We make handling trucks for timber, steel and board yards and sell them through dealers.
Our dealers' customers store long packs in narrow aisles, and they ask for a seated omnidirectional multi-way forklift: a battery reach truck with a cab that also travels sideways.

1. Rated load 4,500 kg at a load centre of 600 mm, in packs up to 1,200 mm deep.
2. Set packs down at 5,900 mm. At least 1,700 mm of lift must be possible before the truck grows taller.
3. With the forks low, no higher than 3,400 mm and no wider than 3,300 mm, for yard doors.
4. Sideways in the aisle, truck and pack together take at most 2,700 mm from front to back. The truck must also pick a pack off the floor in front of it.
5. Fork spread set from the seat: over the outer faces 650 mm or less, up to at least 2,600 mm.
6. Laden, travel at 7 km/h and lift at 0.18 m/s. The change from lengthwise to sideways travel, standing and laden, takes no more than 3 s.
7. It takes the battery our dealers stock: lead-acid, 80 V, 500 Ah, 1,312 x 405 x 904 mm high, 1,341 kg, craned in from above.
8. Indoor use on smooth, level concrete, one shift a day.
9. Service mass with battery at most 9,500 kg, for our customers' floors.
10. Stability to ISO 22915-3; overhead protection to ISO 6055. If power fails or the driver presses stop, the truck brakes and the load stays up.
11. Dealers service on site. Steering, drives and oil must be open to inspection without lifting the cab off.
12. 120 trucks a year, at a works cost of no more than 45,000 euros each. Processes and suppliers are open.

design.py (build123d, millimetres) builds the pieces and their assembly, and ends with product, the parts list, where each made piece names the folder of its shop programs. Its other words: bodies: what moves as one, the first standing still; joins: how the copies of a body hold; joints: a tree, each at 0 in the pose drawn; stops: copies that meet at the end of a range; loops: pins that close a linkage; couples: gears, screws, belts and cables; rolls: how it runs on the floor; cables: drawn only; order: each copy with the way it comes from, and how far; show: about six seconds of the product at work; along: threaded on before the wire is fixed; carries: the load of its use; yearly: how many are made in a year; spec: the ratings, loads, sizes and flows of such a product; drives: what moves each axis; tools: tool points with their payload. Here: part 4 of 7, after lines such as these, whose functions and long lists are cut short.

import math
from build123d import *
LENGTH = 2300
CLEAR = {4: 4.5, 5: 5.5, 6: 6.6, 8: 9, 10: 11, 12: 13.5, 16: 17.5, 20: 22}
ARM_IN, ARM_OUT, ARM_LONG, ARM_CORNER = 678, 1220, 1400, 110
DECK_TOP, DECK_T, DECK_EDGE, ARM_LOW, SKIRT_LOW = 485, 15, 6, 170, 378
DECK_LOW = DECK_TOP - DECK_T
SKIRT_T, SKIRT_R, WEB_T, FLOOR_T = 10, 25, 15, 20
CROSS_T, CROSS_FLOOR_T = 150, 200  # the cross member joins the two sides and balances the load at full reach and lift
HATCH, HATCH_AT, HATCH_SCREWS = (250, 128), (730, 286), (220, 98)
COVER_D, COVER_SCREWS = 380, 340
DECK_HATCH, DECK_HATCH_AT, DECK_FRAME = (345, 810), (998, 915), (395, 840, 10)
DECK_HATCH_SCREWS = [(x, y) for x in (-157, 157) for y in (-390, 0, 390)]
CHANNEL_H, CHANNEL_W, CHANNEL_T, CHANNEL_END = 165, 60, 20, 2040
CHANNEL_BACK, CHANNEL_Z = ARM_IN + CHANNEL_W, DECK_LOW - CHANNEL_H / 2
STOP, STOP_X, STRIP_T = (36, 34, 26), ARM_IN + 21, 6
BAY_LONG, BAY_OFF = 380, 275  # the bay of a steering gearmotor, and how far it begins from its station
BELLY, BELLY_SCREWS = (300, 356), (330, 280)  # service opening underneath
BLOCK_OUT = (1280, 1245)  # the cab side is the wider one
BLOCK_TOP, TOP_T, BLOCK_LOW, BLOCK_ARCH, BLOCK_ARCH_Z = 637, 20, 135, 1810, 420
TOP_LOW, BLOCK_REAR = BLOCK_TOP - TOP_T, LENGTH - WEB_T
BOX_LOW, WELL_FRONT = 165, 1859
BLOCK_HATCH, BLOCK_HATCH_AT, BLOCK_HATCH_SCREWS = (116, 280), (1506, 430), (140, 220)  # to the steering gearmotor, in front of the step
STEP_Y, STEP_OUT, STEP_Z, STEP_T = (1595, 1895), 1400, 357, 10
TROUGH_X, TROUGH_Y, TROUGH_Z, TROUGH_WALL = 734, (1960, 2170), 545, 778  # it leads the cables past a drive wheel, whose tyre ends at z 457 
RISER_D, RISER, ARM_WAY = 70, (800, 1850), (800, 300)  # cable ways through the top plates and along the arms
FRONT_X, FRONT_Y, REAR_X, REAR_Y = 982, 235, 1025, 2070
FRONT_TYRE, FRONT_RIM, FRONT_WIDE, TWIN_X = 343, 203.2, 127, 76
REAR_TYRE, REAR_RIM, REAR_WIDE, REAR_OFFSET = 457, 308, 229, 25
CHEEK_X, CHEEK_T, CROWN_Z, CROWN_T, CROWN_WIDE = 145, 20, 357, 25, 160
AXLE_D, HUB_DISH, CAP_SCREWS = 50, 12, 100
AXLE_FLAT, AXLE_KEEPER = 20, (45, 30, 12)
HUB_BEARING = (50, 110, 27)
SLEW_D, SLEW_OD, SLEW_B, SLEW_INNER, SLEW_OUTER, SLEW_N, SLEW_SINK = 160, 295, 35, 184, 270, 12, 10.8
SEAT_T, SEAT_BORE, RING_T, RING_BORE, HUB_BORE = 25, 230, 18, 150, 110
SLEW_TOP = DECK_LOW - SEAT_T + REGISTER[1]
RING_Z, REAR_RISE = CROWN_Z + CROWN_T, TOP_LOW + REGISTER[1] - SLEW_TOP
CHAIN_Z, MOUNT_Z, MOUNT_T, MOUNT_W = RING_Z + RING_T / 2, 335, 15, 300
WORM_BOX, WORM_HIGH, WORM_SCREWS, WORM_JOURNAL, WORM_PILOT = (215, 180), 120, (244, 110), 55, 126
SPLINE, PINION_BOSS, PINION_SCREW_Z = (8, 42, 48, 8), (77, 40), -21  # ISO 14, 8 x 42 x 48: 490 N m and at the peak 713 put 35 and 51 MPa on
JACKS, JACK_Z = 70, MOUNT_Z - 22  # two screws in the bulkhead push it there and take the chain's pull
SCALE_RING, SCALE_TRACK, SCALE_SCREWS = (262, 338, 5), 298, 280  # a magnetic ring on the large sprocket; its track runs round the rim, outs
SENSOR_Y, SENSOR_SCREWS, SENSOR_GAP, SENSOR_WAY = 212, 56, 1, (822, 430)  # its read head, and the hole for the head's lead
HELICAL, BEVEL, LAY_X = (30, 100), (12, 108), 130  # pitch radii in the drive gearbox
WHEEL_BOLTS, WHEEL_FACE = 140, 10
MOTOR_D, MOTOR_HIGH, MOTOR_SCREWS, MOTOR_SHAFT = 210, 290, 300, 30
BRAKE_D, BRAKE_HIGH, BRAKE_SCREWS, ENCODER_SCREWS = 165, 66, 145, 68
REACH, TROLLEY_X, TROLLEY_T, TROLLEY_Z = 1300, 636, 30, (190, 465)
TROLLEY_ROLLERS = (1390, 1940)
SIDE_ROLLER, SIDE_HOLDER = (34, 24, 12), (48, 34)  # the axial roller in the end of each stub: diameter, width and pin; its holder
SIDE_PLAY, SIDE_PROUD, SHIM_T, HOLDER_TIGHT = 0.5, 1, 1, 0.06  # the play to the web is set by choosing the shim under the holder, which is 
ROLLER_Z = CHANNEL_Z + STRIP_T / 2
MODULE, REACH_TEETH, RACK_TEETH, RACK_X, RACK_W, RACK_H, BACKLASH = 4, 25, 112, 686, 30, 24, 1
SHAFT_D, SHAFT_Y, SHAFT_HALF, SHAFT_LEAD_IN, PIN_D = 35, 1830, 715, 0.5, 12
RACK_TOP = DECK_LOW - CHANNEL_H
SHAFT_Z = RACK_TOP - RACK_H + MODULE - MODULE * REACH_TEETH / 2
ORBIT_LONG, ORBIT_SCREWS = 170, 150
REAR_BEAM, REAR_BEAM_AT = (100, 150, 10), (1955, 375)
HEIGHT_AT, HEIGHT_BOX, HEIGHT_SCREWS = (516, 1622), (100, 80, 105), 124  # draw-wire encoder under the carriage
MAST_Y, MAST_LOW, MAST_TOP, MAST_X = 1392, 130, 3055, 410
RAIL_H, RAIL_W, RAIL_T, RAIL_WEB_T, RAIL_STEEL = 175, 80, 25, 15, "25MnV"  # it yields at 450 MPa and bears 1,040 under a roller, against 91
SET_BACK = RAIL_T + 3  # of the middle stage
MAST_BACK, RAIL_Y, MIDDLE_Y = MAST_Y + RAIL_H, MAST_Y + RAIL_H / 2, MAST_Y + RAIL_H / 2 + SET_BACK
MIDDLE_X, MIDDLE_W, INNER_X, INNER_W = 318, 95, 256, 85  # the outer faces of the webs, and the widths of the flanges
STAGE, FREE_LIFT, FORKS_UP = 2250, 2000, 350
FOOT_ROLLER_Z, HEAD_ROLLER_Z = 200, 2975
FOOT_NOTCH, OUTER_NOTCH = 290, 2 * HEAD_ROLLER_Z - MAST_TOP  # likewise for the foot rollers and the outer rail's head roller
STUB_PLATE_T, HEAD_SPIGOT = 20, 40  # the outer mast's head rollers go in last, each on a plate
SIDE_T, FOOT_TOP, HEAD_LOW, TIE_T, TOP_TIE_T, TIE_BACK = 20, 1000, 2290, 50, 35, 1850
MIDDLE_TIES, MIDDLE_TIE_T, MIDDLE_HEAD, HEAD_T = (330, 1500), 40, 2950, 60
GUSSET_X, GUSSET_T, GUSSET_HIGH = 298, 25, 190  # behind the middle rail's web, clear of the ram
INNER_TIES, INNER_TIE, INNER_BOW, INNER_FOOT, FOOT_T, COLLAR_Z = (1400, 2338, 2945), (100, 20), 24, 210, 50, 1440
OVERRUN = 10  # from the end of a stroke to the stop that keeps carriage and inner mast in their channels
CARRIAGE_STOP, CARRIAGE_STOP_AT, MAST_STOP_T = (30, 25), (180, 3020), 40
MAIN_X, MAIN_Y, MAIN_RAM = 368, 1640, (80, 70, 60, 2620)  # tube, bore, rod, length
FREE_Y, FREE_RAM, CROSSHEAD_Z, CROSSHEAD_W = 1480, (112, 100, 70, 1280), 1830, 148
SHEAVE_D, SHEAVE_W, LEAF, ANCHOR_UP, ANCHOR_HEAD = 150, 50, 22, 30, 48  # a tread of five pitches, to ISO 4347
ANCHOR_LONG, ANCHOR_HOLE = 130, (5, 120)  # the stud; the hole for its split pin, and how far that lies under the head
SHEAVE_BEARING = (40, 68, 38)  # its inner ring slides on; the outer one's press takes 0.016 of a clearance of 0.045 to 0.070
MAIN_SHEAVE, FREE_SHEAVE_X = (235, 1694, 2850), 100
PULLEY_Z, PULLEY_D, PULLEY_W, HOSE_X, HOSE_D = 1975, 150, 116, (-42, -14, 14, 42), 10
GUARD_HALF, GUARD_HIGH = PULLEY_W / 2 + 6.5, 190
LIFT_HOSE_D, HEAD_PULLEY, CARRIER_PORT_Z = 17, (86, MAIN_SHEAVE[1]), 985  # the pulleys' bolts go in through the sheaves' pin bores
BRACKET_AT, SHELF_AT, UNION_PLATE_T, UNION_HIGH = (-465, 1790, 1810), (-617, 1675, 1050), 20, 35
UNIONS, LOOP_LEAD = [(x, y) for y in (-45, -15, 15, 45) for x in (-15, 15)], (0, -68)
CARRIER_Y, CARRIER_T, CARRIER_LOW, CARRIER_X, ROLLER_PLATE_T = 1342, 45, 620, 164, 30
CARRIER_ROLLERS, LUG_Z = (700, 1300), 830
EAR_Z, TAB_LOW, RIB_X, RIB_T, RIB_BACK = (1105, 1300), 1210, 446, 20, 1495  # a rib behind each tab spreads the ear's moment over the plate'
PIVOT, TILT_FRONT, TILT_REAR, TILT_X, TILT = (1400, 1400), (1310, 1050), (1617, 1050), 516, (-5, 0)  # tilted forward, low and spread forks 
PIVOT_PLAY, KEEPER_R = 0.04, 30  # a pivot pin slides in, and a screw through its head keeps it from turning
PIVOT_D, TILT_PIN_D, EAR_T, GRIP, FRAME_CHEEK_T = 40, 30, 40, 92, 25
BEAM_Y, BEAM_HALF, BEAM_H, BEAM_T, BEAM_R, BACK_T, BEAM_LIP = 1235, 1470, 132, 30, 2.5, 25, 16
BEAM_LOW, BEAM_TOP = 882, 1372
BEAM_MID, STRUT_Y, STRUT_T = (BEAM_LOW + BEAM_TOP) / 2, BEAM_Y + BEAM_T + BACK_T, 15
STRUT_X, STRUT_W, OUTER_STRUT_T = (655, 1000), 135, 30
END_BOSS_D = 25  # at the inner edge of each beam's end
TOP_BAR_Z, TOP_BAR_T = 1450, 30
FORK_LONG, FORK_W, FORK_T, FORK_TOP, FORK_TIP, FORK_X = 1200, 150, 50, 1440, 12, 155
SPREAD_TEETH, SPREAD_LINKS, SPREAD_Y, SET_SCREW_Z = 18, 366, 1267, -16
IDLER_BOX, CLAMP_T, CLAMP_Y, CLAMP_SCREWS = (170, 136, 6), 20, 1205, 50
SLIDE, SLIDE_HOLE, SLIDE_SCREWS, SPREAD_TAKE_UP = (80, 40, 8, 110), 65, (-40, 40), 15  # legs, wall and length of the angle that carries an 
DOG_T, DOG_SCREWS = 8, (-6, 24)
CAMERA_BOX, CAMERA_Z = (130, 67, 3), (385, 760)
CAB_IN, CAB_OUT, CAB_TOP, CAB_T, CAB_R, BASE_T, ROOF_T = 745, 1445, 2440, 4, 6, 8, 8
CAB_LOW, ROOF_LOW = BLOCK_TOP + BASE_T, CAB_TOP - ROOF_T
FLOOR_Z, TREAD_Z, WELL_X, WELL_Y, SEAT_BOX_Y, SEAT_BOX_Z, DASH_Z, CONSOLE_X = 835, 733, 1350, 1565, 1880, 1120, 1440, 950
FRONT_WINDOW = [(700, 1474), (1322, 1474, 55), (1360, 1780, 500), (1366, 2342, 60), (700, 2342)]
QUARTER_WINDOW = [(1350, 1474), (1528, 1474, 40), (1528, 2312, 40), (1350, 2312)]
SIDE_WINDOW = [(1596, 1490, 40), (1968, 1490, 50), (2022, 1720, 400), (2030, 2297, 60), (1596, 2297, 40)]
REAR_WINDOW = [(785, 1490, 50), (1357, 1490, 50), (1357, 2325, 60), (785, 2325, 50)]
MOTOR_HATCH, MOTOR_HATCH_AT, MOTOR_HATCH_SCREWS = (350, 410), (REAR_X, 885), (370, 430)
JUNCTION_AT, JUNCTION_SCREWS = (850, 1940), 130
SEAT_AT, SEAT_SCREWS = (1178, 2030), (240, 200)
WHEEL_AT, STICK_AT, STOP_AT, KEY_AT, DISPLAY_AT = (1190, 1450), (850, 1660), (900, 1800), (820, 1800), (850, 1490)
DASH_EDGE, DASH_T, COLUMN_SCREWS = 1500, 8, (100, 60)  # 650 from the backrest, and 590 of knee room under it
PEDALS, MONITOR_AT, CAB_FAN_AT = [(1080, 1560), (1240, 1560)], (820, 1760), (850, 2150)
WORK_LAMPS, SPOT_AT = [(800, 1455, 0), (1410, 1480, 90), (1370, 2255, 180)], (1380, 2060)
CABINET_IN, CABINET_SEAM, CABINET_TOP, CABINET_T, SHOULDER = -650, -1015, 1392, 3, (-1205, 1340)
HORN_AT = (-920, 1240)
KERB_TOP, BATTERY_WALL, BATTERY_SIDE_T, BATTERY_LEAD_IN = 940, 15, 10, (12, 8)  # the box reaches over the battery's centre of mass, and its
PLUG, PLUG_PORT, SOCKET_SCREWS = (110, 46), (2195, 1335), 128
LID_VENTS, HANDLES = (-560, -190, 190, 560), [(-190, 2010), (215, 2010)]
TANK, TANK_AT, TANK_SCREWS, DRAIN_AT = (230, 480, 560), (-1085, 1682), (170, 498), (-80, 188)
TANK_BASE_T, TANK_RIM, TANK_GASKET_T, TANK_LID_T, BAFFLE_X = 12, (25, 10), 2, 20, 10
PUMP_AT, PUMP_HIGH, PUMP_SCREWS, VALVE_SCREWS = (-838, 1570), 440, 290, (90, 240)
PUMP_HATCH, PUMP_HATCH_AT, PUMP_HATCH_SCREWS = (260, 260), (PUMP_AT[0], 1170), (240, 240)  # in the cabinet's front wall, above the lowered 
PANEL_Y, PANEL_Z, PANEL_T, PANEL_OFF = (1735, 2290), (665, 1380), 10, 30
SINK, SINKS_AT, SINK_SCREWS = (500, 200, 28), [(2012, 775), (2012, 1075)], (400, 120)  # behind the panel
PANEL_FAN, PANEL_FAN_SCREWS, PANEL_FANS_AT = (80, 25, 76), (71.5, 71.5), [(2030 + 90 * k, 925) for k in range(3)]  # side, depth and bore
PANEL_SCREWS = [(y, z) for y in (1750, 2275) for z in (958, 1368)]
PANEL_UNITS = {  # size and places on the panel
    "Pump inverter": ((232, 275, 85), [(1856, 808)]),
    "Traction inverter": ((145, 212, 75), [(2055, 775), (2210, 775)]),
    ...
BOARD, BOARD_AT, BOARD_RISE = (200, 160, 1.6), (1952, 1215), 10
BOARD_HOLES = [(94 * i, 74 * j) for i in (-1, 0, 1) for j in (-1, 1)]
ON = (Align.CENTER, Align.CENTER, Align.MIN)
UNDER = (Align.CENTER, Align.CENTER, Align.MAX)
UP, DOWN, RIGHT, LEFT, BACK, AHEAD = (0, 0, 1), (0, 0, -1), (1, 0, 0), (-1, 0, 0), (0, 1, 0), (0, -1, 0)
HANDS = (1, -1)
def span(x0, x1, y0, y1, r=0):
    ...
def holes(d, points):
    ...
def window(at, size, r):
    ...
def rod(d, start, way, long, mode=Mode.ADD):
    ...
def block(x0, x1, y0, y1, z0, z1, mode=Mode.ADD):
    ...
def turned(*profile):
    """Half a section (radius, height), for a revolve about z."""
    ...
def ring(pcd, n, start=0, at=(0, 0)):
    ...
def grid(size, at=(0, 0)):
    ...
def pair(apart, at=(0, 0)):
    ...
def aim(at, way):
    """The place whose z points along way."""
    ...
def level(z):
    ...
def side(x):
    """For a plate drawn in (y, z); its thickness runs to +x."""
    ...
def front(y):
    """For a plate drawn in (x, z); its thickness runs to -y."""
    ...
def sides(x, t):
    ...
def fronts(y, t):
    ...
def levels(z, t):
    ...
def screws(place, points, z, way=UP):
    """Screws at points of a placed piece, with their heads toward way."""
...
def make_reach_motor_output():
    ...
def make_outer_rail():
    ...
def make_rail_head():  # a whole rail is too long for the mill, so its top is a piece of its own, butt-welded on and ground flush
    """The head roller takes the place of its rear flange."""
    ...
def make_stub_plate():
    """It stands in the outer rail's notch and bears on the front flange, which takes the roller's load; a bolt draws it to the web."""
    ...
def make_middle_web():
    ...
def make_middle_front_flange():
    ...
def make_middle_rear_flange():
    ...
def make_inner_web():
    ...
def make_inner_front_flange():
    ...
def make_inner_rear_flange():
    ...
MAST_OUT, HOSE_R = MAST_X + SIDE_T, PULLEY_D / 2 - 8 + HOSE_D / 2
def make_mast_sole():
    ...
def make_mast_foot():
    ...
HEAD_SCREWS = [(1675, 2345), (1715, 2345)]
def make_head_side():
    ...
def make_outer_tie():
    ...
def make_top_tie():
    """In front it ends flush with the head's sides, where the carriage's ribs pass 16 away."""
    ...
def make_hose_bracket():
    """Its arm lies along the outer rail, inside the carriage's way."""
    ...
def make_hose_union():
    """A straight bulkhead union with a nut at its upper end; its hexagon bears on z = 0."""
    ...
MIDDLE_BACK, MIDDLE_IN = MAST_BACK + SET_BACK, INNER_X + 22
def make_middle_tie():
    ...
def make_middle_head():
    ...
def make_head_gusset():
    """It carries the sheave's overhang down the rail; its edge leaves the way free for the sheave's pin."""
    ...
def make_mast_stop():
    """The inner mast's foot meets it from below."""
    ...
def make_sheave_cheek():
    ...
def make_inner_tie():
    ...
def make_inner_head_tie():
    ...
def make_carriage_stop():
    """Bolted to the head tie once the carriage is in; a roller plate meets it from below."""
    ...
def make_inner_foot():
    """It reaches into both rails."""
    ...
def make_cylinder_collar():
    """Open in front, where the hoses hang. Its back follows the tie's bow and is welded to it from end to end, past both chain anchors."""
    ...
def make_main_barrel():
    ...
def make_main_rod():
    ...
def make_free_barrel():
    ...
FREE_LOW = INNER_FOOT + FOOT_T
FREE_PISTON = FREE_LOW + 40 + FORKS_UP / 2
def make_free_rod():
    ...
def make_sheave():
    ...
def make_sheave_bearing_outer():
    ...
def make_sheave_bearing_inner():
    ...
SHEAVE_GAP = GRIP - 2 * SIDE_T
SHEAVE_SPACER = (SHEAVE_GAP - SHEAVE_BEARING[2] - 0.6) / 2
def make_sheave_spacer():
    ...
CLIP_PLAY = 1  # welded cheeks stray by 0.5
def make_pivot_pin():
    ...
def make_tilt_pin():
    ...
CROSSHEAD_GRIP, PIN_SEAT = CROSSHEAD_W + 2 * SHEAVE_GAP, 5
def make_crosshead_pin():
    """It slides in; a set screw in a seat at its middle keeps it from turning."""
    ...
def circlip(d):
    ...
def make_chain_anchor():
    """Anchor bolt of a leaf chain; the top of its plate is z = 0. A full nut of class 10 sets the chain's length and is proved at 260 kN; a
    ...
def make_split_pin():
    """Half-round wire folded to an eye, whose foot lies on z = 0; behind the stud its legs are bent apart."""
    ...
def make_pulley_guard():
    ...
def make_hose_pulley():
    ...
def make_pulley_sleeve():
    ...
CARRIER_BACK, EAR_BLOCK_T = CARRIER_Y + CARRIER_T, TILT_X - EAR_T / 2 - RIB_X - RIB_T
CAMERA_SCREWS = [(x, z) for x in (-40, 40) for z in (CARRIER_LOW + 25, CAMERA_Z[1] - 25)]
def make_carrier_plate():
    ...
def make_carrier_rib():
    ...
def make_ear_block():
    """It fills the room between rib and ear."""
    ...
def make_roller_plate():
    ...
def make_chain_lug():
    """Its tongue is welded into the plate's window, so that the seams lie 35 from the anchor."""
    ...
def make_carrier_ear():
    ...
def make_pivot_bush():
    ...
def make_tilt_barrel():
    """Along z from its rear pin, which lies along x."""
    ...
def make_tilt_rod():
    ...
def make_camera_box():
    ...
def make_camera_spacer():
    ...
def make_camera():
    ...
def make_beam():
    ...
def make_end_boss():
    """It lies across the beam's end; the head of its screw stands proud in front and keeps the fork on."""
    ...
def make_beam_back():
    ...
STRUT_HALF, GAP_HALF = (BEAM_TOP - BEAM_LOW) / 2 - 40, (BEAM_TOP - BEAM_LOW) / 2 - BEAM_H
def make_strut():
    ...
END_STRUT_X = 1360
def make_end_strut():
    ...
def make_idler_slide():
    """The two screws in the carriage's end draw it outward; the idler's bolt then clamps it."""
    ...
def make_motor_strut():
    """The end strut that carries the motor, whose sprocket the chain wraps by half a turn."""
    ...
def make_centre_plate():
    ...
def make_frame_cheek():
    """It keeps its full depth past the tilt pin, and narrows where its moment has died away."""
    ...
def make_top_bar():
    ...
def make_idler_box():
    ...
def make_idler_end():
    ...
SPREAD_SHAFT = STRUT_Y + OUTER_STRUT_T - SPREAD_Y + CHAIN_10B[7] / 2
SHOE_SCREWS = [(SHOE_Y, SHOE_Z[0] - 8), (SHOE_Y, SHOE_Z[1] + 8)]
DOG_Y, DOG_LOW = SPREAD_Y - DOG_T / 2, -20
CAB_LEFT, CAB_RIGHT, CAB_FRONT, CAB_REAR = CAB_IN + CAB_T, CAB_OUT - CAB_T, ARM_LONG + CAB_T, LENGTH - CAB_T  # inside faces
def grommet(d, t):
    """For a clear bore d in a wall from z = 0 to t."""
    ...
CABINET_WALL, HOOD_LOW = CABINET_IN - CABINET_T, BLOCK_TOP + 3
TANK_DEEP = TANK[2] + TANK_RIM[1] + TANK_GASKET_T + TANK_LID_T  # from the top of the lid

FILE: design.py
def make_pump_shaft():
    with BuildPart() as shaft:
        rod(22, (0, 0, -10), UP, 128)
        rod(55, (0, 0, 50.1), UP, 44.8)
        with BuildSketch(Plane.XY.offset(-10)):
            RegularPolygon(10.95, 6)
        extrude(amount=-31)
    return shaft.part


def unit_screws(size, at=(0, 0)):
    if size[0] < 110:
        return [(at[0], at[1] + k * (size[1] / 2 - 9)) for k in HANDS]
    return grid((size[0] - 18, size[1] - 18), at)


SINK_HOLES = [p for at in SINKS_AT for p in grid(SINK_SCREWS, at)]
PANEL_FAN_HOLES = [p for at in PANEL_FANS_AT for p in grid(PANEL_FAN_SCREWS, at)[::3]]


def make_heat_sink():
    """The panel's fans blow between the two sinks, up through one and down through the other; 355 W, the mean loss of a shift, warm the panel to about 65 degrees."""
    with BuildPart() as sink:
        with BuildSketch():
            Rectangle(*SINK[:2])
            holes(CLEAR[4], grid(SINK_SCREWS))
        extrude(amount=5)
        with GridLocations(12.5, 0, 40, 1):
            Box(2, *SINK[1:], align=ON)
    return sink.part


def make_panel_standoff():
    with BuildPart() as post:
        with BuildSketch():
            RegularPolygon(5, 6, major_radius=False)
            holes(6, [(0, 0)])
        extrude(amount=PANEL_OFF)
    return post.part

def make_panel():
    with BuildPart() as panel:
        with BuildSketch():
            add(span(*PANEL_Y, *PANEL_Z, 8))
            holes(CLEAR[6], PANEL_SCREWS)
            holes(6, [p for size, places in PANEL_UNITS.values() for at in places for p in unit_screws(size, at)])
            holes(4, [(BOARD_AT[0] + x, BOARD_AT[1] + y) for x, y in BOARD_HOLES] + SINK_HOLES + PANEL_FAN_HOLES)
            holes(PANEL_FAN[2], PANEL_FANS_AT)
            window(PLUG_PORT, (PLUG[0] + 2, PLUG[1] + 2), 6)
            holes(6, pair(SOCKET_SCREWS, PLUG_PORT))
        extrude(amount=PANEL_T)
    return panel.part


def panel_unit(name, studs):
    """A sealed unit on an aluminium foot, with its power studs; a controller also has a keyed signal socket."""
    size = PANEL_UNITS[name][0]
    wide, high, deep = size
    with BuildPart() as unit:
        with BuildSketch():
            RectangleRounded(wide, high, 6)
            holes(CLEAR[6], unit_screws(size))
        extrude(amount=8)
        extrude(span(2 - wide / 2, wide / 2 - 2, 18 - high / 2, high / 2 - 18, 8), deep - 12)
        for k in range(studs):
            rod(14, ((k - (studs - 1) / 2) * (wide - 8) / studs, 32 - high / 2, deep - 12), UP, 12)
        if studs in (4, 5):
            block(-22, 22, high / 2 - 46, high / 2 - 24, deep - 12, deep)
    return unit.part


def make_control_board():
    with BuildPart() as board:
        with BuildSketch():
            Rectangle(*BOARD[:2])
            holes(4.3, BOARD_HOLES)
        extrude(amount=BOARD[2])
    return board.part


def make_board_spacer():
    return sleeve(4.3, 8, BOARD_RISE)


# ---------------------------------------------------------------- standard fasteners
HEADS = {4: (7, 3, 7), 5: (8.5, 4, 8), 6: (10, 5, 10), 8: (13, 6, 13), 10: (16, 8, 16), 12: (18, 10, 18), 16: (24, 14, 24), 20: (30, 17, 30)}  # cap, socket, across flats
HEXAGONS = {"ISO4017": {8: 5.3, 12: 7.5, 16: 10}, "ISO4032": {8: 6.8, 20: 18}, "ISO4035": {12: 6, 20: 10}, "ISO7040": {16: 14.8}}  # heights


def fastener(name):
    """A screw or nut by its standard name; a screw bears on z = 0 and points down."""
    standard, size = name.split()
    d, long = (int(v) for v in (size[1:] + "x0").split("x")[:2])
    cap, socket, flats = HEADS[d]
    with BuildPart() as part:
        if standard in HEXAGONS:
            with BuildSketch():
                RegularPolygon(flats / 2, 6, major_radius=False)
            extrude(amount=HEXAGONS[standard][d])
            if standard == "ISO7040":
                with Locations((0, 0, HEXAGONS[standard][d])):
                    Cone(0.47 * flats, 0.4 * flats, 0.3 * d, align=ON)
            top = 0
        elif standard == "ISO4026":
            top = 0.001
        elif standard == "ISO4762":
            Cylinder(cap / 2, top := d, align=ON)
        elif standard == "ISO7380":
            revolve(turned((0, 0), (0.875 * d, 0), (0.875 * d, 0.1 * d), (0.7 * d, 0.36 * d), (0.42 * d, top := 0.55 * d), (0, top)), Axis.Z)
        else:
            Cone(d / 2, 1.12 * d, 0.62 * d, align=UNDER)
            top = 0.001
        if long:
            Cylinder(d / 2, long, align=UNDER)
        else:
            Hole(d / 2)
        if top:
            with BuildSketch(Plane.XY.offset(top)):
                RegularPolygon(socket / 2 if standard == "ISO4762" else 0.31 * d, 6, major_radius=False)
            extrude(amount=-0.4 * d, mode=Mode.SUBTRACT)
    return part.part


FASTENERS = {  # screws in tapped holes go in with medium threadlocker
    "Hatch screw": "ISO10642 M6x20", "Deck cover screw": "ISO10642 M8x30", "Belly cover screw": "ISO4762 M6x12", "Reach stop screw": "ISO4762 M16x45",
    "Slew ring screw": "ISO4762 M10x40", "Station screw": "ISO4762 M10x80", "Gearmotor screw": "ISO4762 M10x40", "Pinion set screw": "ISO4026 M8x12",
    "Encoder screw": "ISO4762 M4x12", "Axle cap screw": "ISO4762 M8x20", "Wheel bolt": "ISO4017 M16x40", "Motor screw": "ISO4762 M12x30", "Brake screw": "ISO4762 M8x80",
    "Reach motor screw": "ISO4762 M12x35", "Main barrel bolt": "ISO4017 M16x45", "Main rod bolt": "ISO4017 M16x80", "Free barrel bolt": "ISO4017 M16x70",
    "Anchor nut": "ISO4032 M20", "Anchor back nut": "ISO4035 M20", "Guard screw": "ISO4762 M8x20", "Pulley bolt": "ISO4017 M16x150", "Pulley nut": "ISO7040 M16",
    "Camera box screw": "ISO4762 M6x80", "Camera screw": "ISO7380 M5x12", "Beam end screw": "ISO4762 M12x25", "Take-up screw": "ISO4762 M10x45", "Idler bolt": "ISO4017 M16x90",
    "Idler nut": "ISO7040 M16", "Spread motor screw": "ISO4762 M10x30", "Sprocket set screw": "ISO4026 M8x12", "Clamp screw": "ISO4762 M10x35", "Dog screw": "ISO7380 M8x20",
    "Cab screw": "ISO4762 M12x25", "Rail screw": "ISO10642 M8x45", "Rail nut": "ISO4032 M8", "Hip rail screw": "ISO4762 M8x25", "Seat screw": "ISO4762 M8x16", "Control screw": "ISO4762 M4x10",
    "Motor hatch screw": "ISO7380 M4x8", "Lamp screw": "ISO4762 M8x20", "Cabinet screw": "ISO4762 M8x20", "Hood screw": "ISO7380 M5x8", "Fan screw": "ISO7380 M4x12",
    "Standoff screw": "ISO7380 M6x12", "Panel screw": "ISO4762 M6x20", "Sink screw": "ISO4762 M4x12", "Panel fan screw": "ISO4762 M4x35", "Unit screw": "ISO4762 M6x16",
    "Board screw": "ISO4762 M4x20", "Tank screw": "ISO4762 M8x25", "Tank lid screw": "ISO4762 M8x20", "Pump screw": "ISO4762 M12x35", "Battery back screw": "ISO4017 M16x35",
    "Handle screw": "ISO4762 M8x16", "Carriage stop bolt": "ISO4017 M16x45", "Keeper screw": "ISO4762 M6x20", "Shoe screw": "ISO4017 M8x16", "Head side screw": "ISO4017 M12x20",
    "Roof screw": "ISO7380 M8x30", "Horn screw": "ISO7380 M8x16", "Tank rim screw": "ISO4762 M6x30", "Height encoder screw": "ISO4762 M6x16",
    "Jack screw": "ISO4017 M12x35", "Jack nut": "ISO4035 M12", "Scale screw": "ISO10642 M5x16", "Sensor screw": "ISO4762 M6x16", "Anchor lock nut": "ISO4035 M20",
    "Head roller bolt": "ISO4762 M16x45", "Shaft end screw": "ISO4017 M12x20", "Crosshead screw": "ISO4026 M6x25",
    "Block hatch screw": "ISO4762 M6x12", "Pump hatch screw": "ISO7380 M5x8",
}


def screw(name):
    return fastener(FASTENERS[name])


# ---------------------------------------------------------------- places; of a pair, the first is on the cab side
def copies(piece, places):
    return [place * piece for place in places]


def on(places, *steps):
    """Each step taken from each place."""
    return [place * step for place in places for step in steps]


def outward(x, y, z):
    return [aim((hand * x, y, z), (hand, 0, 0)) for hand in HANDS]


def inboard(x, y, z):
    return [aim((hand * x, y, z), (-hand, 0, 0)) for hand in HANDS]


def across(x, y, z):
    return [Pos(hand * x, y, z) for hand in HANDS]


def bolted(places, points, z, way=UP):
    return [p for place in places for p in screws(place, points, z, way)]


def frame(at, x, z):
    return Location(Plane(at, x_dir=x, z_dir=z))


def rails(low, high):
    """The outer rail on the cab side is the other one, end for end."""
    return [Pos(MAST_X, RAIL_Y, high) * Rot(0, 180, 0), Pos(-MAST_X, RAIL_Y, low)]


HERE = [Pos()]
HATCHES = outward(ARM_OUT - SKIRT_T, *HATCH_AT)
COVERS = across(FRONT_X, FRONT_Y, DECK_LOW)
DECK_HATCHES = across(*DECK_HATCH_AT, DECK_LOW)
BLOCK_HATCHES = [aim((hand * out, *BLOCK_HATCH_AT), (hand, 0, 0)) for hand, out in zip(HANDS, BLOCK_OUT)]
BELLIES = across(FRONT_X, ARM_BAY + BAY_LONG / 2, ARM_LOW - 3) + across(REAR_X, BLOCK_BAY - BAY_LONG / 2, ARM_LOW - TOP_T - 3)
STOPS = [Pos(hand * STOP_X, y, RACK_TOP + CHANNEL_T) for hand in HANDS for y in STOP_Y]
RACKS = on([Pos(0, SHAFT_Y - (RACK_TEETH - 4) * math.pi * MODULE, RACK_TOP - RACK_H + MODULE)], *sides(RACK_X, RACK_W))
STATIONS = across(FRONT_X, FRONT_Y, 0) + on(across(REAR_X, REAR_Y, REAR_RISE), Rot(0, 0, 180))
SLEW_RINGS = on(STATIONS, level(SLEW_TOP - SLEW_B))
STEER_CHAINS = on(STATIONS, level(CHAIN_Z) * Rot(0, 0, 90))
GEARMOTORS = on(STATIONS, Pos(0, STEER_APART, MOUNT_Z))
PINIONS = on(STATIONS, Pos(0, STEER_APART, CHAIN_Z) * Rot(0, 0, PINION_PHASE))
JACK_SEATS = on(STATIONS, *[aim((*at, JACK_Z), BACK) for at in pair(JACKS, (0, BAY_OFF))])
SCALE_RINGS, SENSORS = on(STATIONS, level(RING_Z + RING_T)), on(STATIONS, Pos(0, SENSOR_Y, SEAT_LOW))
AXLES = outward(FRONT_X, FRONT_Y, FRONT_TYRE / 2)
FLATS_UP = [axle * Rot(0, 0, 90 - 90 * hand) for axle, hand in zip(AXLES, HANDS)]
HUBS = on(AXLES, level(TWIN_X), level(-TWIN_X))
HUB_BEARINGS = on(HUBS, level(HUB_REACH - HUB_BEARING[2]), level(-HUB_REACH))
GEARBOXES = [Pos(hand * REAR_X, REAR_Y, REAR_TYRE / 2) * Rot(0, 0, 90 - 90 * hand) for hand in HANDS]
REAR_WHEELS = on(GEARBOXES, aim((0, 0, 0), RIGHT))
MOTORS = across(REAR_X, REAR_Y, BLOCK_TOP)
BRAKES = on(MOTORS, level(MOTOR_HIGH))
ENCODERS = on(GEARMOTORS, level(-WORM_HIGH) * Rot(180, 0, 0)) + on(BRAKES, level(BRAKE_HIGH) * Rot(0, 0, 180))

TROLLEY_STUBS = [place for y in TROLLEY_ROLLERS for place in outward(TROLLEY_X + TROLLEY_T, y, ROLLER_Z)]
FOOT_STUBS, HEAD_STUBS = outward(MIDDLE_X, RAIL_Y, FOOT_ROLLER_Z), inboard(MAST_X - RAIL_T - STUB_PLATE_T, MIDDLE_Y, HEAD_ROLLER_Z)  # they carry the middle mast
STUBS = ([place for z in CARRIER_ROLLERS for place in outward(CARRIER_X + ROLLER_PLATE_T, RAIL_Y, z)]  # they carry the lift carriage
         + outward(INNER_X, MIDDLE_Y, FOOT_ROLLER_Z) + inboard(MIDDLE_X - RAIL_WEB_T, RAIL_Y, HEAD_ROLLER_Z))  # and the inner mast
ROLLERS = on(TROLLEY_STUBS, level(TROLLEY_NECK)) + on(FOOT_STUBS, level(FOOT_NECK)) + on(HEAD_STUBS + STUBS, level(STUB_NECK))
HOLDERS = [seat * level(STUB_SEAT - SIDE_HOLDER[1]) * Rot(0, 0, 90 * (k < 4)) for k, seat in enumerate(ROLLERS)]
SIDE_ROLLERS = on(HOLDERS, aim((-SIDE_ROLLER[1] / 2, 0, SIDE_ROLLER_Z), RIGHT))
HEIGHT_ENCODER = [Pos(-HEIGHT_AT[0], HEIGHT_AT[1], TROLLEY_Z[1])]
CARRIAGE_STOPS = [aim((hand * CARRIAGE_STOP_AT[0], MAST_BACK, CARRIAGE_STOP_AT[1]), AHEAD) for hand in HANDS]
REACH_MOTOR = [frame((-MAST_X, SHAFT_Y, SHAFT_Z), UP, RIGHT)]
MAIN_RAMS, FREE_RAMS = across(MAIN_X, MAIN_Y, MAST_LOW), [Pos(0, FREE_Y, FREE_LOW)]
SHEAVES = outward(*MAIN_SHEAVE) + outward(FREE_SHEAVE_X, FREE_Y, CROSSHEAD_Z)
SHEAVE_BEARINGS = on(SHEAVES, level(-SHEAVE_BEARING[2] / 2))
PIVOT_PINS = on(SHEAVES[:2] + outward(TILT_X, *PIVOT), level(GRIP / 2) * Rot(0, 180, 0))
TILT_PINS = on(outward(TILT_X + GRIP / 2, *TILT_REAR), Rot(0, 180, 0)) + outward(TILT_X - GRIP / 2, *TILT_FRONT)
CROSSHEAD_PIN = [aim((-CROSSHEAD_GRIP / 2, FREE_Y, CROSSHEAD_Z), RIGHT)]
ANCHOR_SEATS = [  # x, y, top and thickness of the plates that hold the chains' ends
    (MAIN_SHEAVE[0], MAIN_SHEAVE[1] + SHEAVE_D / 2, HEAD_LOW, TIE_T), (MAIN_SHEAVE[0], MAIN_SHEAVE[1] - SHEAVE_D / 2, FREE_LOW, FOOT_T),
    (FREE_SHEAVE_X, FREE_Y + SHEAVE_D / 2, COLLAR_Z + 25, 25), (FREE_SHEAVE_X, FREE_Y - SHEAVE_D / 2, LUG_Z + 25, 25)]
ANCHORS = [place for x, y, z, t in ANCHOR_SEATS for place in across(x, y, z)]
ANCHOR_NUTS = [place * Rot(180, 0, 0) for x, y, z, t in ANCHOR_SEATS for place in across(x, y, z - t)]
GUARD = [Pos(0, FREE_Y, CROSSHEAD_Z + 45)] + on(across(*HEAD_PULLEY, MIDDLE_HEAD), Rot(180, 0, 0))
PULLEY = [place * aim((0, 0, PULLEY_Z - CROSSHEAD_Z - 45), way) for place, way in zip(GUARD, (RIGHT, LEFT, RIGHT))]
TILT_RAMS = [frame((hand * TILT_X, *TILT_REAR), RIGHT, AHEAD) for hand in HANDS]
CAMERA = [aim((0, CARRIER_Y - CAMERA_BOX[1] + CAMERA_BOX[2], CAMERA_Z[0] + 50), AHEAD)]
BEAMS = [frame((0, BEAM_Y, BEAM_LOW), UP, LEFT), frame((0, BEAM_Y, BEAM_TOP), DOWN, RIGHT)]
MID = [level(BEAM_MID)]
IDLER, SPREAD_DRIVE = ([aim((hand * SPREAD_APART / 2, SPREAD_Y, BEAM_MID), AHEAD)] for hand in HANDS)
SPREAD_MOTOR = on(SPREAD_DRIVE, level(SPREAD_Y - STRUT_Y - OUTER_STRUT_T))
END_STRUTS = on(fronts(STRUT_Y, OUTER_STRUT_T), Pos(END_STRUT_X, BEAM_MID))
END_BOSSES = [aim((hand * (BEAM_HALF + END_BOSS_D / 2), BEAM_Y, BEAM_MID + way * (GAP_HALF + END_BOSS_D / 2)), AHEAD) for hand in HANDS for way in (-1, 1)]
SHAFT_END = on(SPREAD_MOTOR, level(SPREAD_SHAFT))
FORKS = sides(FORK_X, FORK_W)
SHOE_ENDS = [seat for fork in FORKS for seat in screws(fork, SHOE_SCREWS, 0, DOWN) + screws(fork, SHOE_SCREWS, FORK_W)]
DOGS = on(on(MID, Pos(), Rot(0, 180, 0)), front(DOG_Y + DOG_T) * Pos(FORK_X - CLAMP_T / 2, 0))
CLAMPS = on(MID, side(FORK_X - CLAMP_T), Rot(0, 180, 0) * side(FORK_X - CLAMP_T))

SEAT, COLUMN = [Pos(*SEAT_AT, SEAT_BOX_Z)], [Pos(*WHEEL_AT, DASH_Z)]
LAMPS, SPOT = [Pos(x, y, CAB_TOP) * Rot(0, 0, a) for x, y, a in WORK_LAMPS], [Pos(*SPOT_AT, CAB_TOP) * Rot(0, 0, 90)]
PANES = {"Front": (front(CAB_FRONT), FRONT_WINDOW, CAB_T), "Quarter": (side(CAB_IN), QUARTER_WINDOW, CAB_T), "Side": (side(CAB_IN), SIDE_WINDOW, CAB_T),
         "Rear": (front(LENGTH), REAR_WINDOW, CAB_T)}
MOTOR_HATCH_SEAT = [front(LENGTH + CABINET_T) * Pos(MOTOR_HATCH_AT)]
PUMP_HATCH_SEAT = [front(ARM_LONG + CABINET_T) * Pos(PUMP_HATCH_AT)]
PANEL_BACK = CABINET_WALL - PANEL_OFF
PANEL_X = PANEL_BACK - PANEL_T
UNITS = {name: [frame((PANEL_X, *at), AHEAD, LEFT) for at in places] for name, (_, places) in PANEL_UNITS.items()}
BOARD_SEAT = [frame((PANEL_X, *BOARD_AT), AHEAD, LEFT)]
TANK_BASE = [Pos(*TANK_AT, BLOCK_TOP)]
TANK_FLOOR, PUMP_MOTOR = on(TANK_BASE, level(TANK_BASE_T)), [Pos(*PUMP_AT, BLOCK_TOP) * Rot(0, 0, 180)]
TANK_TOP = on(TANK_FLOOR, level(TANK_DEEP))
PLUG_SEAT, HORN = [aim((CABINET_IN, *PLUG_PORT), RIGHT)], [aim((HORN_AT[0], LENGTH - CABINET_T, HORN_AT[1]), AHEAD)]
UNIT_SCREWS = [p for name, (size, _) in PANEL_UNITS.items() for p in bolted(UNITS[name], unit_screws(size), 8)] + bolted(PLUG_SEAT, pair(SOCKET_SCREWS), PANEL_X - 8 - CABINET_IN, DOWN)
BATTERY_SIDES = on([Pos(0, (WELL_FRONT + BATTERY_WALL + BLOCK_REAR) / 2)], side(BATTERY_ENDS[0]), Rot(0, 0, 180) * side(-BATTERY_ENDS[1]))
HANDLE_SEATS = [Pos(*at, CABINET_TOP) for at in HANDLES]
CONTROL_SCREWS = (bolted(COLUMN, grid(COLUMN_SCREWS), 6) + bolted(HERE, grid((64, 64), STICK_AT), DASH_Z + 6) + bolted(HERE, pair(130, DISPLAY_AT), DASH_Z + 5)
                  + bolted(HERE, [p for at in PEDALS for p in pair(80, at)], FLOOR_Z + 6)
                  + bolted(HERE, [(MONITOR_AT[0], MONITOR_AT[1] + k * 165) for k in HANDS] + pair(50, CAB_FAN_AT), ROOF_LOW - 4, DOWN)
                  + bolted(HERE, pair(JUNCTION_SCREWS, JUNCTION_AT), SEAT_BOX_Z + 6))

if __name__ == "__main__":
    assembly = Compound(children=[
        level(DECK_LOW) * make_deck(),  # Deck-1
        level(DECK_LOW) * make_right_deck(),  # Right deck-1
        Pos() * make_arm_skirt(),  # Arm skirt-1
        Pos() * make_right_arm_skirt(),  # Right arm skirt-1
        *copies(make_hatch_frame(), on(HATCHES, level(-SKIRT_T))),  # Hatch frame
        *copies(make_hatch(), HATCHES),  # Hatch
        *copies(screw("Hatch screw"), bolted(HATCHES, grid(HATCH_SCREWS), SKIRT_T)),  # Hatch screw
        *copies(make_deck_cover(), COVERS),  # Deck cover
        *copies(make_deck_frame(), on(DECK_HATCHES, level(-DECK_FRAME[2]))),  # Deck frame
        *copies(make_deck_hatch(), DECK_HATCHES),  # Deck hatch
        *copies(screw("Deck cover screw"), bolted(COVERS, ring(COVER_SCREWS, 4, 45), DECK_T) + bolted(DECK_HATCHES, DECK_HATCH_SCREWS, DECK_T)),  # Deck cover screw
        levels(DECK_LOW - SEAT_T, SEAT_T)[0] * make_bearing_seat(),  # Bearing seat-1
        levels(DECK_LOW - SEAT_T, SEAT_T)[1] * make_right_bearing_seat(),  # Right bearing seat-1
        *copies(make_reach_channel(), [frame((hand * CHANNEL_BACK, SKIRT_T, CHANNEL_Z), (-hand, 0, 0), BACK) for hand in HANDS]),  # Reach channel
        *copies(make_wear_strip(), levels(RACK_TOP + CHANNEL_T, STRIP_T)),  # Wear strip
        *copies(make_reach_stop(), STOPS),  # Reach stop
        *copies(screw("Reach stop screw"), bolted(STOPS, [(0, 0)], -CHANNEL_T, DOWN)),  # Reach stop screw
        *copies(make_arm_web(), sides(CHANNEL_BACK - WEB_T, WEB_T)),  # Arm web
        *copies(make_cable_trough(), on([Pos(0, sum(TROUGH_Y) / 2)], Pos(), Rot(0, 0, 180))),  # Cable trough
        *copies(make_rack(), RACKS),  # Rack
        *copies(make_rack_guard(), sides(ARM_IN, RACK_X - ARM_IN)),  # Rack guard
        *copies(make_arm_bulkhead(), fronts(ARM_BAY - WEB_T, WEB_T) + fronts(ARM_BAY + BAY_LONG, WEB_T)),  # Arm bulkhead
        *copies(make_arm_floor(), levels(ARM_LOW, FLOOR_T)),  # Arm floor
        *copies(make_belly_cover(), BELLIES),  # Belly cover
        *copies(screw("Belly cover screw"), bolted(BELLIES, grid(BELLY_SCREWS), 0, DOWN)),  # Belly cover screw
        *copies(make_block_hatch(), BLOCK_HATCHES),  # Block hatch
        *copies(screw("Block hatch screw"), bolted(BLOCK_HATCHES, grid(BLOCK_HATCH_SCREWS), 3)),  # Block hatch screw
        *copies(make_gearmotor_plate(), GEARMOTORS),  # Gearmotor plate
        *copies(make_nut_bar(), on(GEARMOTORS, *[Pos(*at, MOUNT_T) for at in pair(WORM_SCREWS[0])])),  # Nut bar
        fronts(ARM_LONG, WEB_T)[0] * make_block_front(),  # Block front-1
        fronts(ARM_LONG, WEB_T)[1] * make_right_block_front(),  # Right block front-1
        levels(ARM_LOW - TOP_T, TOP_T)[0] * make_block_floor(),  # Block floor-1
        levels(ARM_LOW - TOP_T, TOP_T)[1] * make_right_block_floor(),  # Right block floor-1
        fronts(BLOCK_BAY, WEB_T)[0] * make_block_bulkhead(),  # Block bulkhead-1
        fronts(BLOCK_BAY, WEB_T)[1] * make_right_block_bulkhead(),  # Right block bulkhead-1
        *copies(make_block_side(), [side(BLOCK_OUT[0] - WEB_T), side(-BLOCK_OUT[1])]),  # Block side
        *copies(make_block_inner_wall(), sides(ARM_IN, WEB_T)),  # Block inner wall
        levels(TOP_LOW, TOP_T)[0] * make_top_plate(),  # Top plate-1
        levels(TOP_LOW, TOP_T)[1] * make_right_top_plate(),  # Right top plate-1
        *copies(grommet(RISER_D, TOP_T), across(*RISER, TOP_LOW)),  # Plate grommet
        front(LENGTH) * make_rear_plate(),  # Rear plate-1
        front(CHANNEL_END + CROSS_T) * make_cross_plate(),  # Cross plate-1
        level(BOX_LOW) * make_cross_floor(),  # Cross floor-1
        level(DECK_LOW) * make_battery_floor(),  # Battery floor-1
        fronts(WELL_FRONT, BATTERY_WALL)[1] * make_battery_kerb(),  # Battery kerb-1
        *copies(make_battery_side(), BATTERY_SIDES),  # Battery side
        *copies(make_step_cheek(), [front(y + STEP_T) for y in STEP_Y]),  # Step cheek
        Pos(BLOCK_OUT[0] + 2, STEP_Y[0] + STEP_T, STEP_Z) * make_step_tread(),  # Step tread-1

        *copies(make_slew_outer_ring(), SLEW_RINGS),  # Slew outer ring
        *copies(make_slew_inner_ring(), SLEW_RINGS),  # Slew inner ring
        *copies(screw("Slew ring screw"), bolted(SLEW_RINGS, ring(SLEW_OUTER, SLEW_N), SLEW_SINK, DOWN)),  # Slew ring screw
        *copies(screw("Station screw"), bolted(SLEW_RINGS, ring(SLEW_INNER, SLEW_N), SLEW_B - SLEW_SINK)),  # Station screw
        *copies(make_steering_hub(), on(STATIONS, level(RING_Z + RING_T))),  # Steering hub
        *copies(make_steering_sprocket(), on(STATIONS, level(RING_Z))),  # Steering sprocket
        *copies(make_scale_ring(), SCALE_RINGS),  # Scale ring
        *copies(screw("Scale screw"), bolted(SCALE_RINGS, ring(SCALE_SCREWS, 4, 45), SCALE_RING[2])),  # Scale screw
        *copies(make_angle_sensor(), SENSORS),  # Angle sensor
        *copies(screw("Sensor screw"), bolted(SENSORS, pair(SENSOR_SCREWS), -6, DOWN)),  # Sensor screw
        *copies(make_steering_chain(), STEER_CHAINS),  # Steering chain
        *copies(make_steering_gearmotor(), GEARMOTORS),  # Steering gearmotor
        *copies(make_steering_output(), on(GEARMOTORS, Rot(0, 0, PINION_PHASE))),  # Steering output
        *copies(screw("Gearmotor screw"), bolted(GEARMOTORS, grid(WORM_SCREWS), -12, DOWN)),  # Gearmotor screw
        *copies(screw("Jack screw"), on(JACK_SEATS, level(BAY_AXIS - WORM_BOX[1] / 2 - HEXAGONS["ISO4017"][12]))),  # Jack screw
        *copies(screw("Jack nut"), JACK_SEATS),  # Jack nut
        *copies(make_steering_pinion(), PINIONS),  # Steering pinion
        *copies(screw("Pinion set screw"), on(PINIONS, aim((SPLINE[2] / 2 + 12, 0, PINION_SCREW_Z), RIGHT))),  # Pinion set screw
        *copies(make_encoder(), ENCODERS),  # Encoder
        *copies(screw("Encoder screw"), bolted(ENCODERS, pair(ENCODER_SCREWS), 4)),  # Encoder screw
        *copies(make_fork_crown(), on(STATIONS[:2], level(CROWN_Z))),  # Fork crown
        *copies(make_fork_cheek(), on(across(FRONT_X, FRONT_Y, FRONT_TYRE / 2), *sides(CHEEK_X, CHEEK_T))),  # Fork cheek
        *copies(make_front_axle(), FLATS_UP),  # Front axle
        *copies(make_axle_keeper(), on(FLATS_UP, level(-CHEEK_X - CHEEK_T - AXLE_KEEPER[2]))),  # Axle keeper
        *copies(make_axle_cap(), on(AXLES, level(CHEEK_X + CHEEK_T))),  # Axle cap
        *copies(screw("Axle cap screw"), bolted(AXLES, ring(CAP_SCREWS, 4, 45), CHEEK_X + CHEEK_T + 6)),  # Axle cap screw
        *copies(make_front_hub(), HUBS),  # Front hub
        *copies(make_front_tyre(), HUBS),  # Front tyre
        *copies(make_hub_bearing_outer(), HUB_BEARINGS),  # Hub bearing outer
        *copies(make_hub_bearing_inner(), HUB_BEARINGS),  # Hub bearing inner
        *copies(make_hub_spacer(), on(HUBS, level(HUB_BEARING[2] - HUB_REACH))),  # Hub spacer
        *copies(make_twin_spacer(), on(AXLES, level(HUB_REACH - TWIN_X))),  # Twin spacer

        *copies(make_cheek_spacer(), on(AXLES, level(TWIN_X + HUB_REACH), Rot(0, 180, 0) * level(TWIN_X + HUB_REACH))),  # Cheek spacer
        *copies(make_shim_ring(), on(AXLES, level(SHIM_X), Rot(0, 180, 0) * level(SHIM_X))),  # Shim ring
        *copies(make_drive_gearbox(), GEARBOXES),  # Drive gearbox
        *copies(make_gearbox_input(), GEARBOXES),  # Gearbox input
        *copies(make_gearbox_lay_shaft(), on(GEARBOXES, Pos(-LAY_X, 0, 0))),  # Gearbox lay shaft
        *copies(make_gearbox_output(), REAR_WHEELS),  # Gearbox output
        *copies(make_rear_rim(), REAR_WHEELS),  # Rear rim
        *copies(make_rear_tyre(), on(REAR_WHEELS, level(REAR_OFFSET))),  # Rear tyre
        *copies(screw("Wheel bolt"), bolted(REAR_WHEELS, ring(WHEEL_BOLTS, 6), WHEEL_FACE + 16)),  # Wheel bolt
        *copies(make_traction_stator(), MOTORS),  # Traction stator
        *copies(make_traction_rotor(), MOTORS),  # Traction rotor
        *copies(screw("Motor screw"), bolted(MOTORS, ring(MOTOR_SCREWS, 4, 45), 15) + bolted(PUMP_MOTOR, ring(PUMP_SCREWS, 4, 45), 15)),  # Motor screw
        *copies(make_brake(), BRAKES),  # Brake
        *copies(make_brake_disc(), BRAKES),  # Brake disc
        *copies(screw("Brake screw"), bolted(BRAKES, ring(BRAKE_SCREWS, 3, 90), BRAKE_HIGH)),  # Brake screw

        *copies(make_trolley_side(), sides(TROLLEY_X, TROLLEY_T)),  # Trolley side
        *copies(make_trolley_web(), [place for y in TROLLEY_WEBS for place in fronts(y, SIDE_T)]),  # Trolley web
        *copies(make_trolley_lid(), levels(TROLLEY_Z[1] - SIDE_T, SIDE_T)),  # Trolley lid
        aim((-TROLLEY_X, *REAR_BEAM_AT), RIGHT) * make_trolley_beam(),  # Trolley beam-1
        *copies(make_trolley_stub(), TROLLEY_STUBS),  # Trolley stub
        *copies(make_foot_stub(), FOOT_STUBS),  # Foot stub
        *copies(make_head_stub(), HEAD_STUBS),  # Head stub
        *copies(make_roller_stub(), STUBS),  # Roller stub
        *copies(make_side_roller_shim(), on(HOLDERS, level(-SHIM_T))),  # Side roller shim
        *copies(make_side_roller_holder(), HOLDERS),  # Side roller holder
        *copies(make_side_roller(), SIDE_ROLLERS),  # Side roller
        *copies(make_trolley_roller_outer(), ROLLERS[:4]),  # Trolley roller outer
        *copies(make_trolley_roller_inner(), ROLLERS[:4]),  # Trolley roller inner
        *copies(make_roller_outer(), ROLLERS[4:]),  # Roller outer
        *copies(make_roller_inner(), ROLLERS[4:]),  # Roller inner
        frame((0, SHAFT_Y, SHAFT_Z), UP, RIGHT) * make_cross_shaft(),  # Cross shaft-1
        *copies(make_reach_pinion(), [frame((hand * (RACK_X + 1), SHAFT_Y, SHAFT_Z), UP, (hand, 0, 0)) for hand in HANDS]),  # Reach pinion
        *copies(make_cross_pin(), [Pos(x, SHAFT_Y, SHAFT_Z - 30) for x in (PINION_PIN, -PINION_PIN, ORBIT_PIN)]),  # Cross pin
        *copies(make_shaft_bush(), outward(TROLLEY_X, SHAFT_Y, SHAFT_Z)),  # Shaft bush
        *copies(make_reach_motor(), REACH_MOTOR),  # Reach motor
        *copies(make_reach_motor_output(), REACH_MOTOR),  # Reach motor output
        *copies(screw("Reach motor screw"), bolted(REACH_MOTOR, ring(ORBIT_SCREWS, 4, 45), 16)),  # Reach motor screw
        *copies(make_height_encoder(), HEIGHT_ENCODER),  # Height encoder
        *copies(screw("Height encoder screw"), bolted(HEIGHT_ENCODER, pair(HEIGHT_SCREWS), 6)),  # Height encoder screw

        *copies(make_outer_rail(), rails(MAST_LOW, OUTER_NOTCH)),  # Outer rail
        *copies(make_rail_head(), rails(OUTER_NOTCH, MAST_TOP)),  # Rail head
        *copies(make_stub_plate(), sides(MAST_X - RAIL_T - STUB_PLATE_T, STUB_PLATE_T)),  # Stub plate
        *copies(screw("Head roller bolt"), outward(MAST_X, MIDDLE_Y, HEAD_ROLLER_Z)),  # Head roller bolt
        *copies(make_middle_web(), sides(MIDDLE_X - RAIL_WEB_T, RAIL_WEB_T)),  # Middle web
        *copies(make_middle_front_flange(), fronts(MAST_Y + SET_BACK, RAIL_T)),  # Middle front flange
        *copies(make_middle_rear_flange(), fronts(MIDDLE_BACK - RAIL_T, RAIL_T)),  # Middle rear flange
        *copies(make_inner_web(), sides(INNER_X - RAIL_WEB_T, RAIL_WEB_T)),  # Inner web
        *copies(make_inner_front_flange(), fronts(MAST_Y, RAIL_T)),  # Inner front flange
        *copies(make_inner_rear_flange(), fronts(MAST_BACK - RAIL_T, RAIL_T)),  # Inner rear flange
        level(MAST_LOW - 25) * make_mast_sole(),  # Mast sole-1
        *copies(make_mast_foot(), sides(MAST_X, SIDE_T)),  # Mast foot
        *copies(make_head_side(), sides(MAST_X, SIDE_T)),  # Head side
        *copies(screw("Head side screw"), screws(side(0), HEAD_SCREWS, MAST_OUT) + screws(side(0), HEAD_SCREWS, -MAST_OUT, DOWN)),  # Head side screw
        level(BRACKET_AT[2]) * make_hose_bracket(),  # Hose bracket-1
        *copies(make_hose_union(), bolted([Pos(BRACKET_AT), Pos(SHELF_AT)], UNIONS, UNION_PLATE_T)),  # Hose union
        *copies(make_outer_tie(), [level(FOOT_TOP), level(HEAD_LOW - TIE_T)]),  # Outer tie
        level(MAST_TOP - TOP_TIE_T) * make_top_tie(),  # Top tie-1
        *copies(make_middle_tie(), [level(z) for z in MIDDLE_TIES]),  # Middle tie
        level(MIDDLE_HEAD) * make_middle_head(),  # Middle head-1
        *copies(make_head_gusset(), sides(GUSSET_X, GUSSET_T)),  # Head gusset
        *copies(make_mast_stop(), levels(FREE_LOW + STAGE + OVERRUN, MAST_STOP_T)),  # Mast stop
        *copies(make_sheave_cheek(), [Pos(0, *MAIN_SHEAVE[1:]) * side(hand * MAIN_SHEAVE[0] + x) for hand in HANDS for x in (-GRIP / 2, SHEAVE_GAP / 2)]),  # Sheave cheek
        *copies(make_inner_tie(), [Pos(0, MAST_BACK, z) for z in INNER_TIES[:-1]]),  # Inner tie
        Pos(0, MAST_BACK, INNER_TIES[-1]) * make_inner_head_tie(),  # Inner head tie-1
        *copies(make_carriage_stop(), CARRIAGE_STOPS),  # Carriage stop
        *copies(screw("Carriage stop bolt"), on(CARRIAGE_STOPS, level(CARRIAGE_STOP[1]))),  # Carriage stop bolt
        level(INNER_FOOT) * make_inner_foot(),  # Inner foot-1
        level(COLLAR_Z) * make_cylinder_collar(),  # Cylinder collar-1
        *copies(make_main_barrel(), MAIN_RAMS),  # Main barrel
        *copies(make_main_rod(), on(MAIN_RAMS, level(40))),  # Main rod
        *copies(screw("Main barrel bolt"), bolted(MAIN_RAMS, [(0, 0)], -25, DOWN)),  # Main barrel bolt
        *copies(screw("Main rod bolt"), across(MAIN_X, MAIN_Y, MIDDLE_HEAD + HEAD_T)),  # Main rod bolt
        *copies(make_free_barrel(), FREE_RAMS),  # Free barrel
        Pos(0, FREE_Y, FREE_PISTON) * make_free_rod(),  # Free rod-1
        *copies(screw("Free barrel bolt"), bolted(FREE_RAMS, [(0, 0)], -FOOT_T, DOWN)),  # Free barrel bolt
        *copies(make_sheave(), SHEAVES),  # Sheave
        *copies(make_sheave_bearing_outer(), SHEAVE_BEARINGS),  # Sheave bearing outer
        *copies(make_sheave_bearing_inner(), SHEAVE_BEARINGS),  # Sheave bearing inner
        *copies(make_sheave_spacer(), on(SHEAVES, level(-SHEAVE_BEARING[2] / 2 - SHEAVE_SPACER), level(SHEAVE_BEARING[2] / 2))),  # Sheave spacer
        *copies(make_pivot_pin(), PIVOT_PINS),  # Pivot pin
        *copies(screw("Keeper screw"), bolted(PIVOT_PINS, [(KEEPER_R, 0)], -8, DOWN)),  # Keeper screw
        *copies(make_tilt_pin(), TILT_PINS),  # Tilt pin
        *copies(make_crosshead_pin(), CROSSHEAD_PIN),  # Crosshead pin
        aim((0, FREE_Y + 40, CROSSHEAD_Z), BACK) * screw("Crosshead screw"),  # Crosshead screw-1
        *copies(circlip(PIVOT_D), on(PIVOT_PINS, level(GRIP + CLIP_PLAY)) + on(CROSSHEAD_PIN, level(CROSSHEAD_GRIP + CLIP_PLAY))),  # Pivot circlip
        *copies(circlip(TILT_PIN_D), on(TILT_PINS, level(GRIP + CLIP_PLAY))),  # Tilt circlip
        *copies(make_chain_anchor(), ANCHORS),  # Chain anchor
        *copies(screw("Anchor back nut"), ANCHORS),  # Anchor back nut
        *copies(screw("Anchor nut"), ANCHOR_NUTS),  # Anchor nut
        *copies(screw("Anchor lock nut"), on(ANCHOR_NUTS, level(HEXAGONS["ISO4032"][20]))),  # Anchor lock nut
        *copies(make_split_pin(), on(ANCHORS, aim((0, 10, ANCHOR_UP - ANCHOR_HOLE[1]), BACK))),  # Split pin
        *copies(make_pulley_guard(), GUARD),  # Pulley guard
        *copies(screw("Guard screw"), bolted(GUARD, pair(60), 6)),  # Guard screw
        *copies(make_hose_pulley(), PULLEY),  # Hose pulley
        *copies(make_pulley_sleeve(), on(PULLEY, level(-PULLEY_W / 2 - 0.5))),  # Pulley sleeve
        *copies(screw("Pulley bolt"), bolted(PULLEY, [(0, 0)], -GUARD_HALF, DOWN)),  # Pulley bolt
        *copies(screw("Pulley nut"), on(PULLEY, level(GUARD_HALF))),  # Pulley nut

        front(CARRIER_BACK) * make_carrier_plate(),  # Carrier plate-1
        *copies(make_roller_plate(), sides(CARRIER_X, ROLLER_PLATE_T)),  # Roller plate
        *copies(make_chain_lug(), levels(LUG_Z, 25)),  # Chain lug
        *copies(make_carrier_ear(), sides(TILT_X - EAR_T / 2, EAR_T)),  # Carrier ear
        *copies(make_carrier_rib(), sides(RIB_X, RIB_T)),  # Carrier rib
        *copies(make_ear_block(), sides(RIB_X + RIB_T, EAR_BLOCK_T)),  # Ear block
        *copies(make_pivot_bush(), outward(TILT_X - EAR_T / 2, *PIVOT)),  # Pivot bush
        *copies(make_tilt_barrel(), TILT_RAMS),  # Tilt barrel
        *copies(make_tilt_rod(), TILT_RAMS),  # Tilt rod
        Pos(0, CARRIER_Y, 0) * make_camera_box(),  # Camera box-1
        *copies(screw("Camera box screw"), screws(front(CARRIER_Y), CAMERA_SCREWS, CAMERA_BOX[1])),  # Camera box screw
        *copies(make_camera_spacer(), screws(front(CARRIER_Y), CAMERA_SCREWS, 0)),  # Camera spacer
        *copies(make_camera(), CAMERA),  # Camera
        *copies(screw("Camera screw"), bolted(CAMERA, pair(84), CAMERA_BOX[2])),  # Camera screw
        *copies(make_beam(), BEAMS),  # Beam
        *copies(make_beam_back(), on(BEAMS, Pos(BEAM_LIP, BEAM_T, 0))),  # Beam back
        *copies(make_end_boss(), END_BOSSES),  # End boss
        *copies(screw("Beam end screw"), END_BOSSES),  # Beam end screw
        *copies(make_strut(), [Pos(hand * x, 0, BEAM_MID) * front(STRUT_Y + OUTER_STRUT_T) for hand in HANDS for x in STRUT_X]),  # Strut
        END_STRUTS[0] * make_end_strut(),  # End strut-1
        END_STRUTS[1] * make_motor_strut(),  # Motor strut-1
        *copies(make_centre_plate(), on(MID, front(BEAM_Y))),  # Centre plate
        *copies(make_frame_cheek(), sides(TILT_X - GRIP / 2, FRAME_CHEEK_T) + sides(TILT_X + GRIP / 2 - FRAME_CHEEK_T, FRAME_CHEEK_T)),  # Frame cheek
        level(TOP_BAR_Z) * make_top_bar(),  # Top bar-1
        *copies(make_idler_box(), across(BEAM_HALF - IDLER_BOX[0] / 2, STRUT_Y, BEAM_MID)),  # Idler box
        *copies(make_idler_end(), on(MID, *sides(BEAM_HALF, 8))),  # Idler end
        Pos(SPREAD_APART / 2 + SLIDE_HOLE, STRUT_Y, BEAM_MID) * Rot(0, 0, 180) * make_idler_slide(),  # Idler slide-1
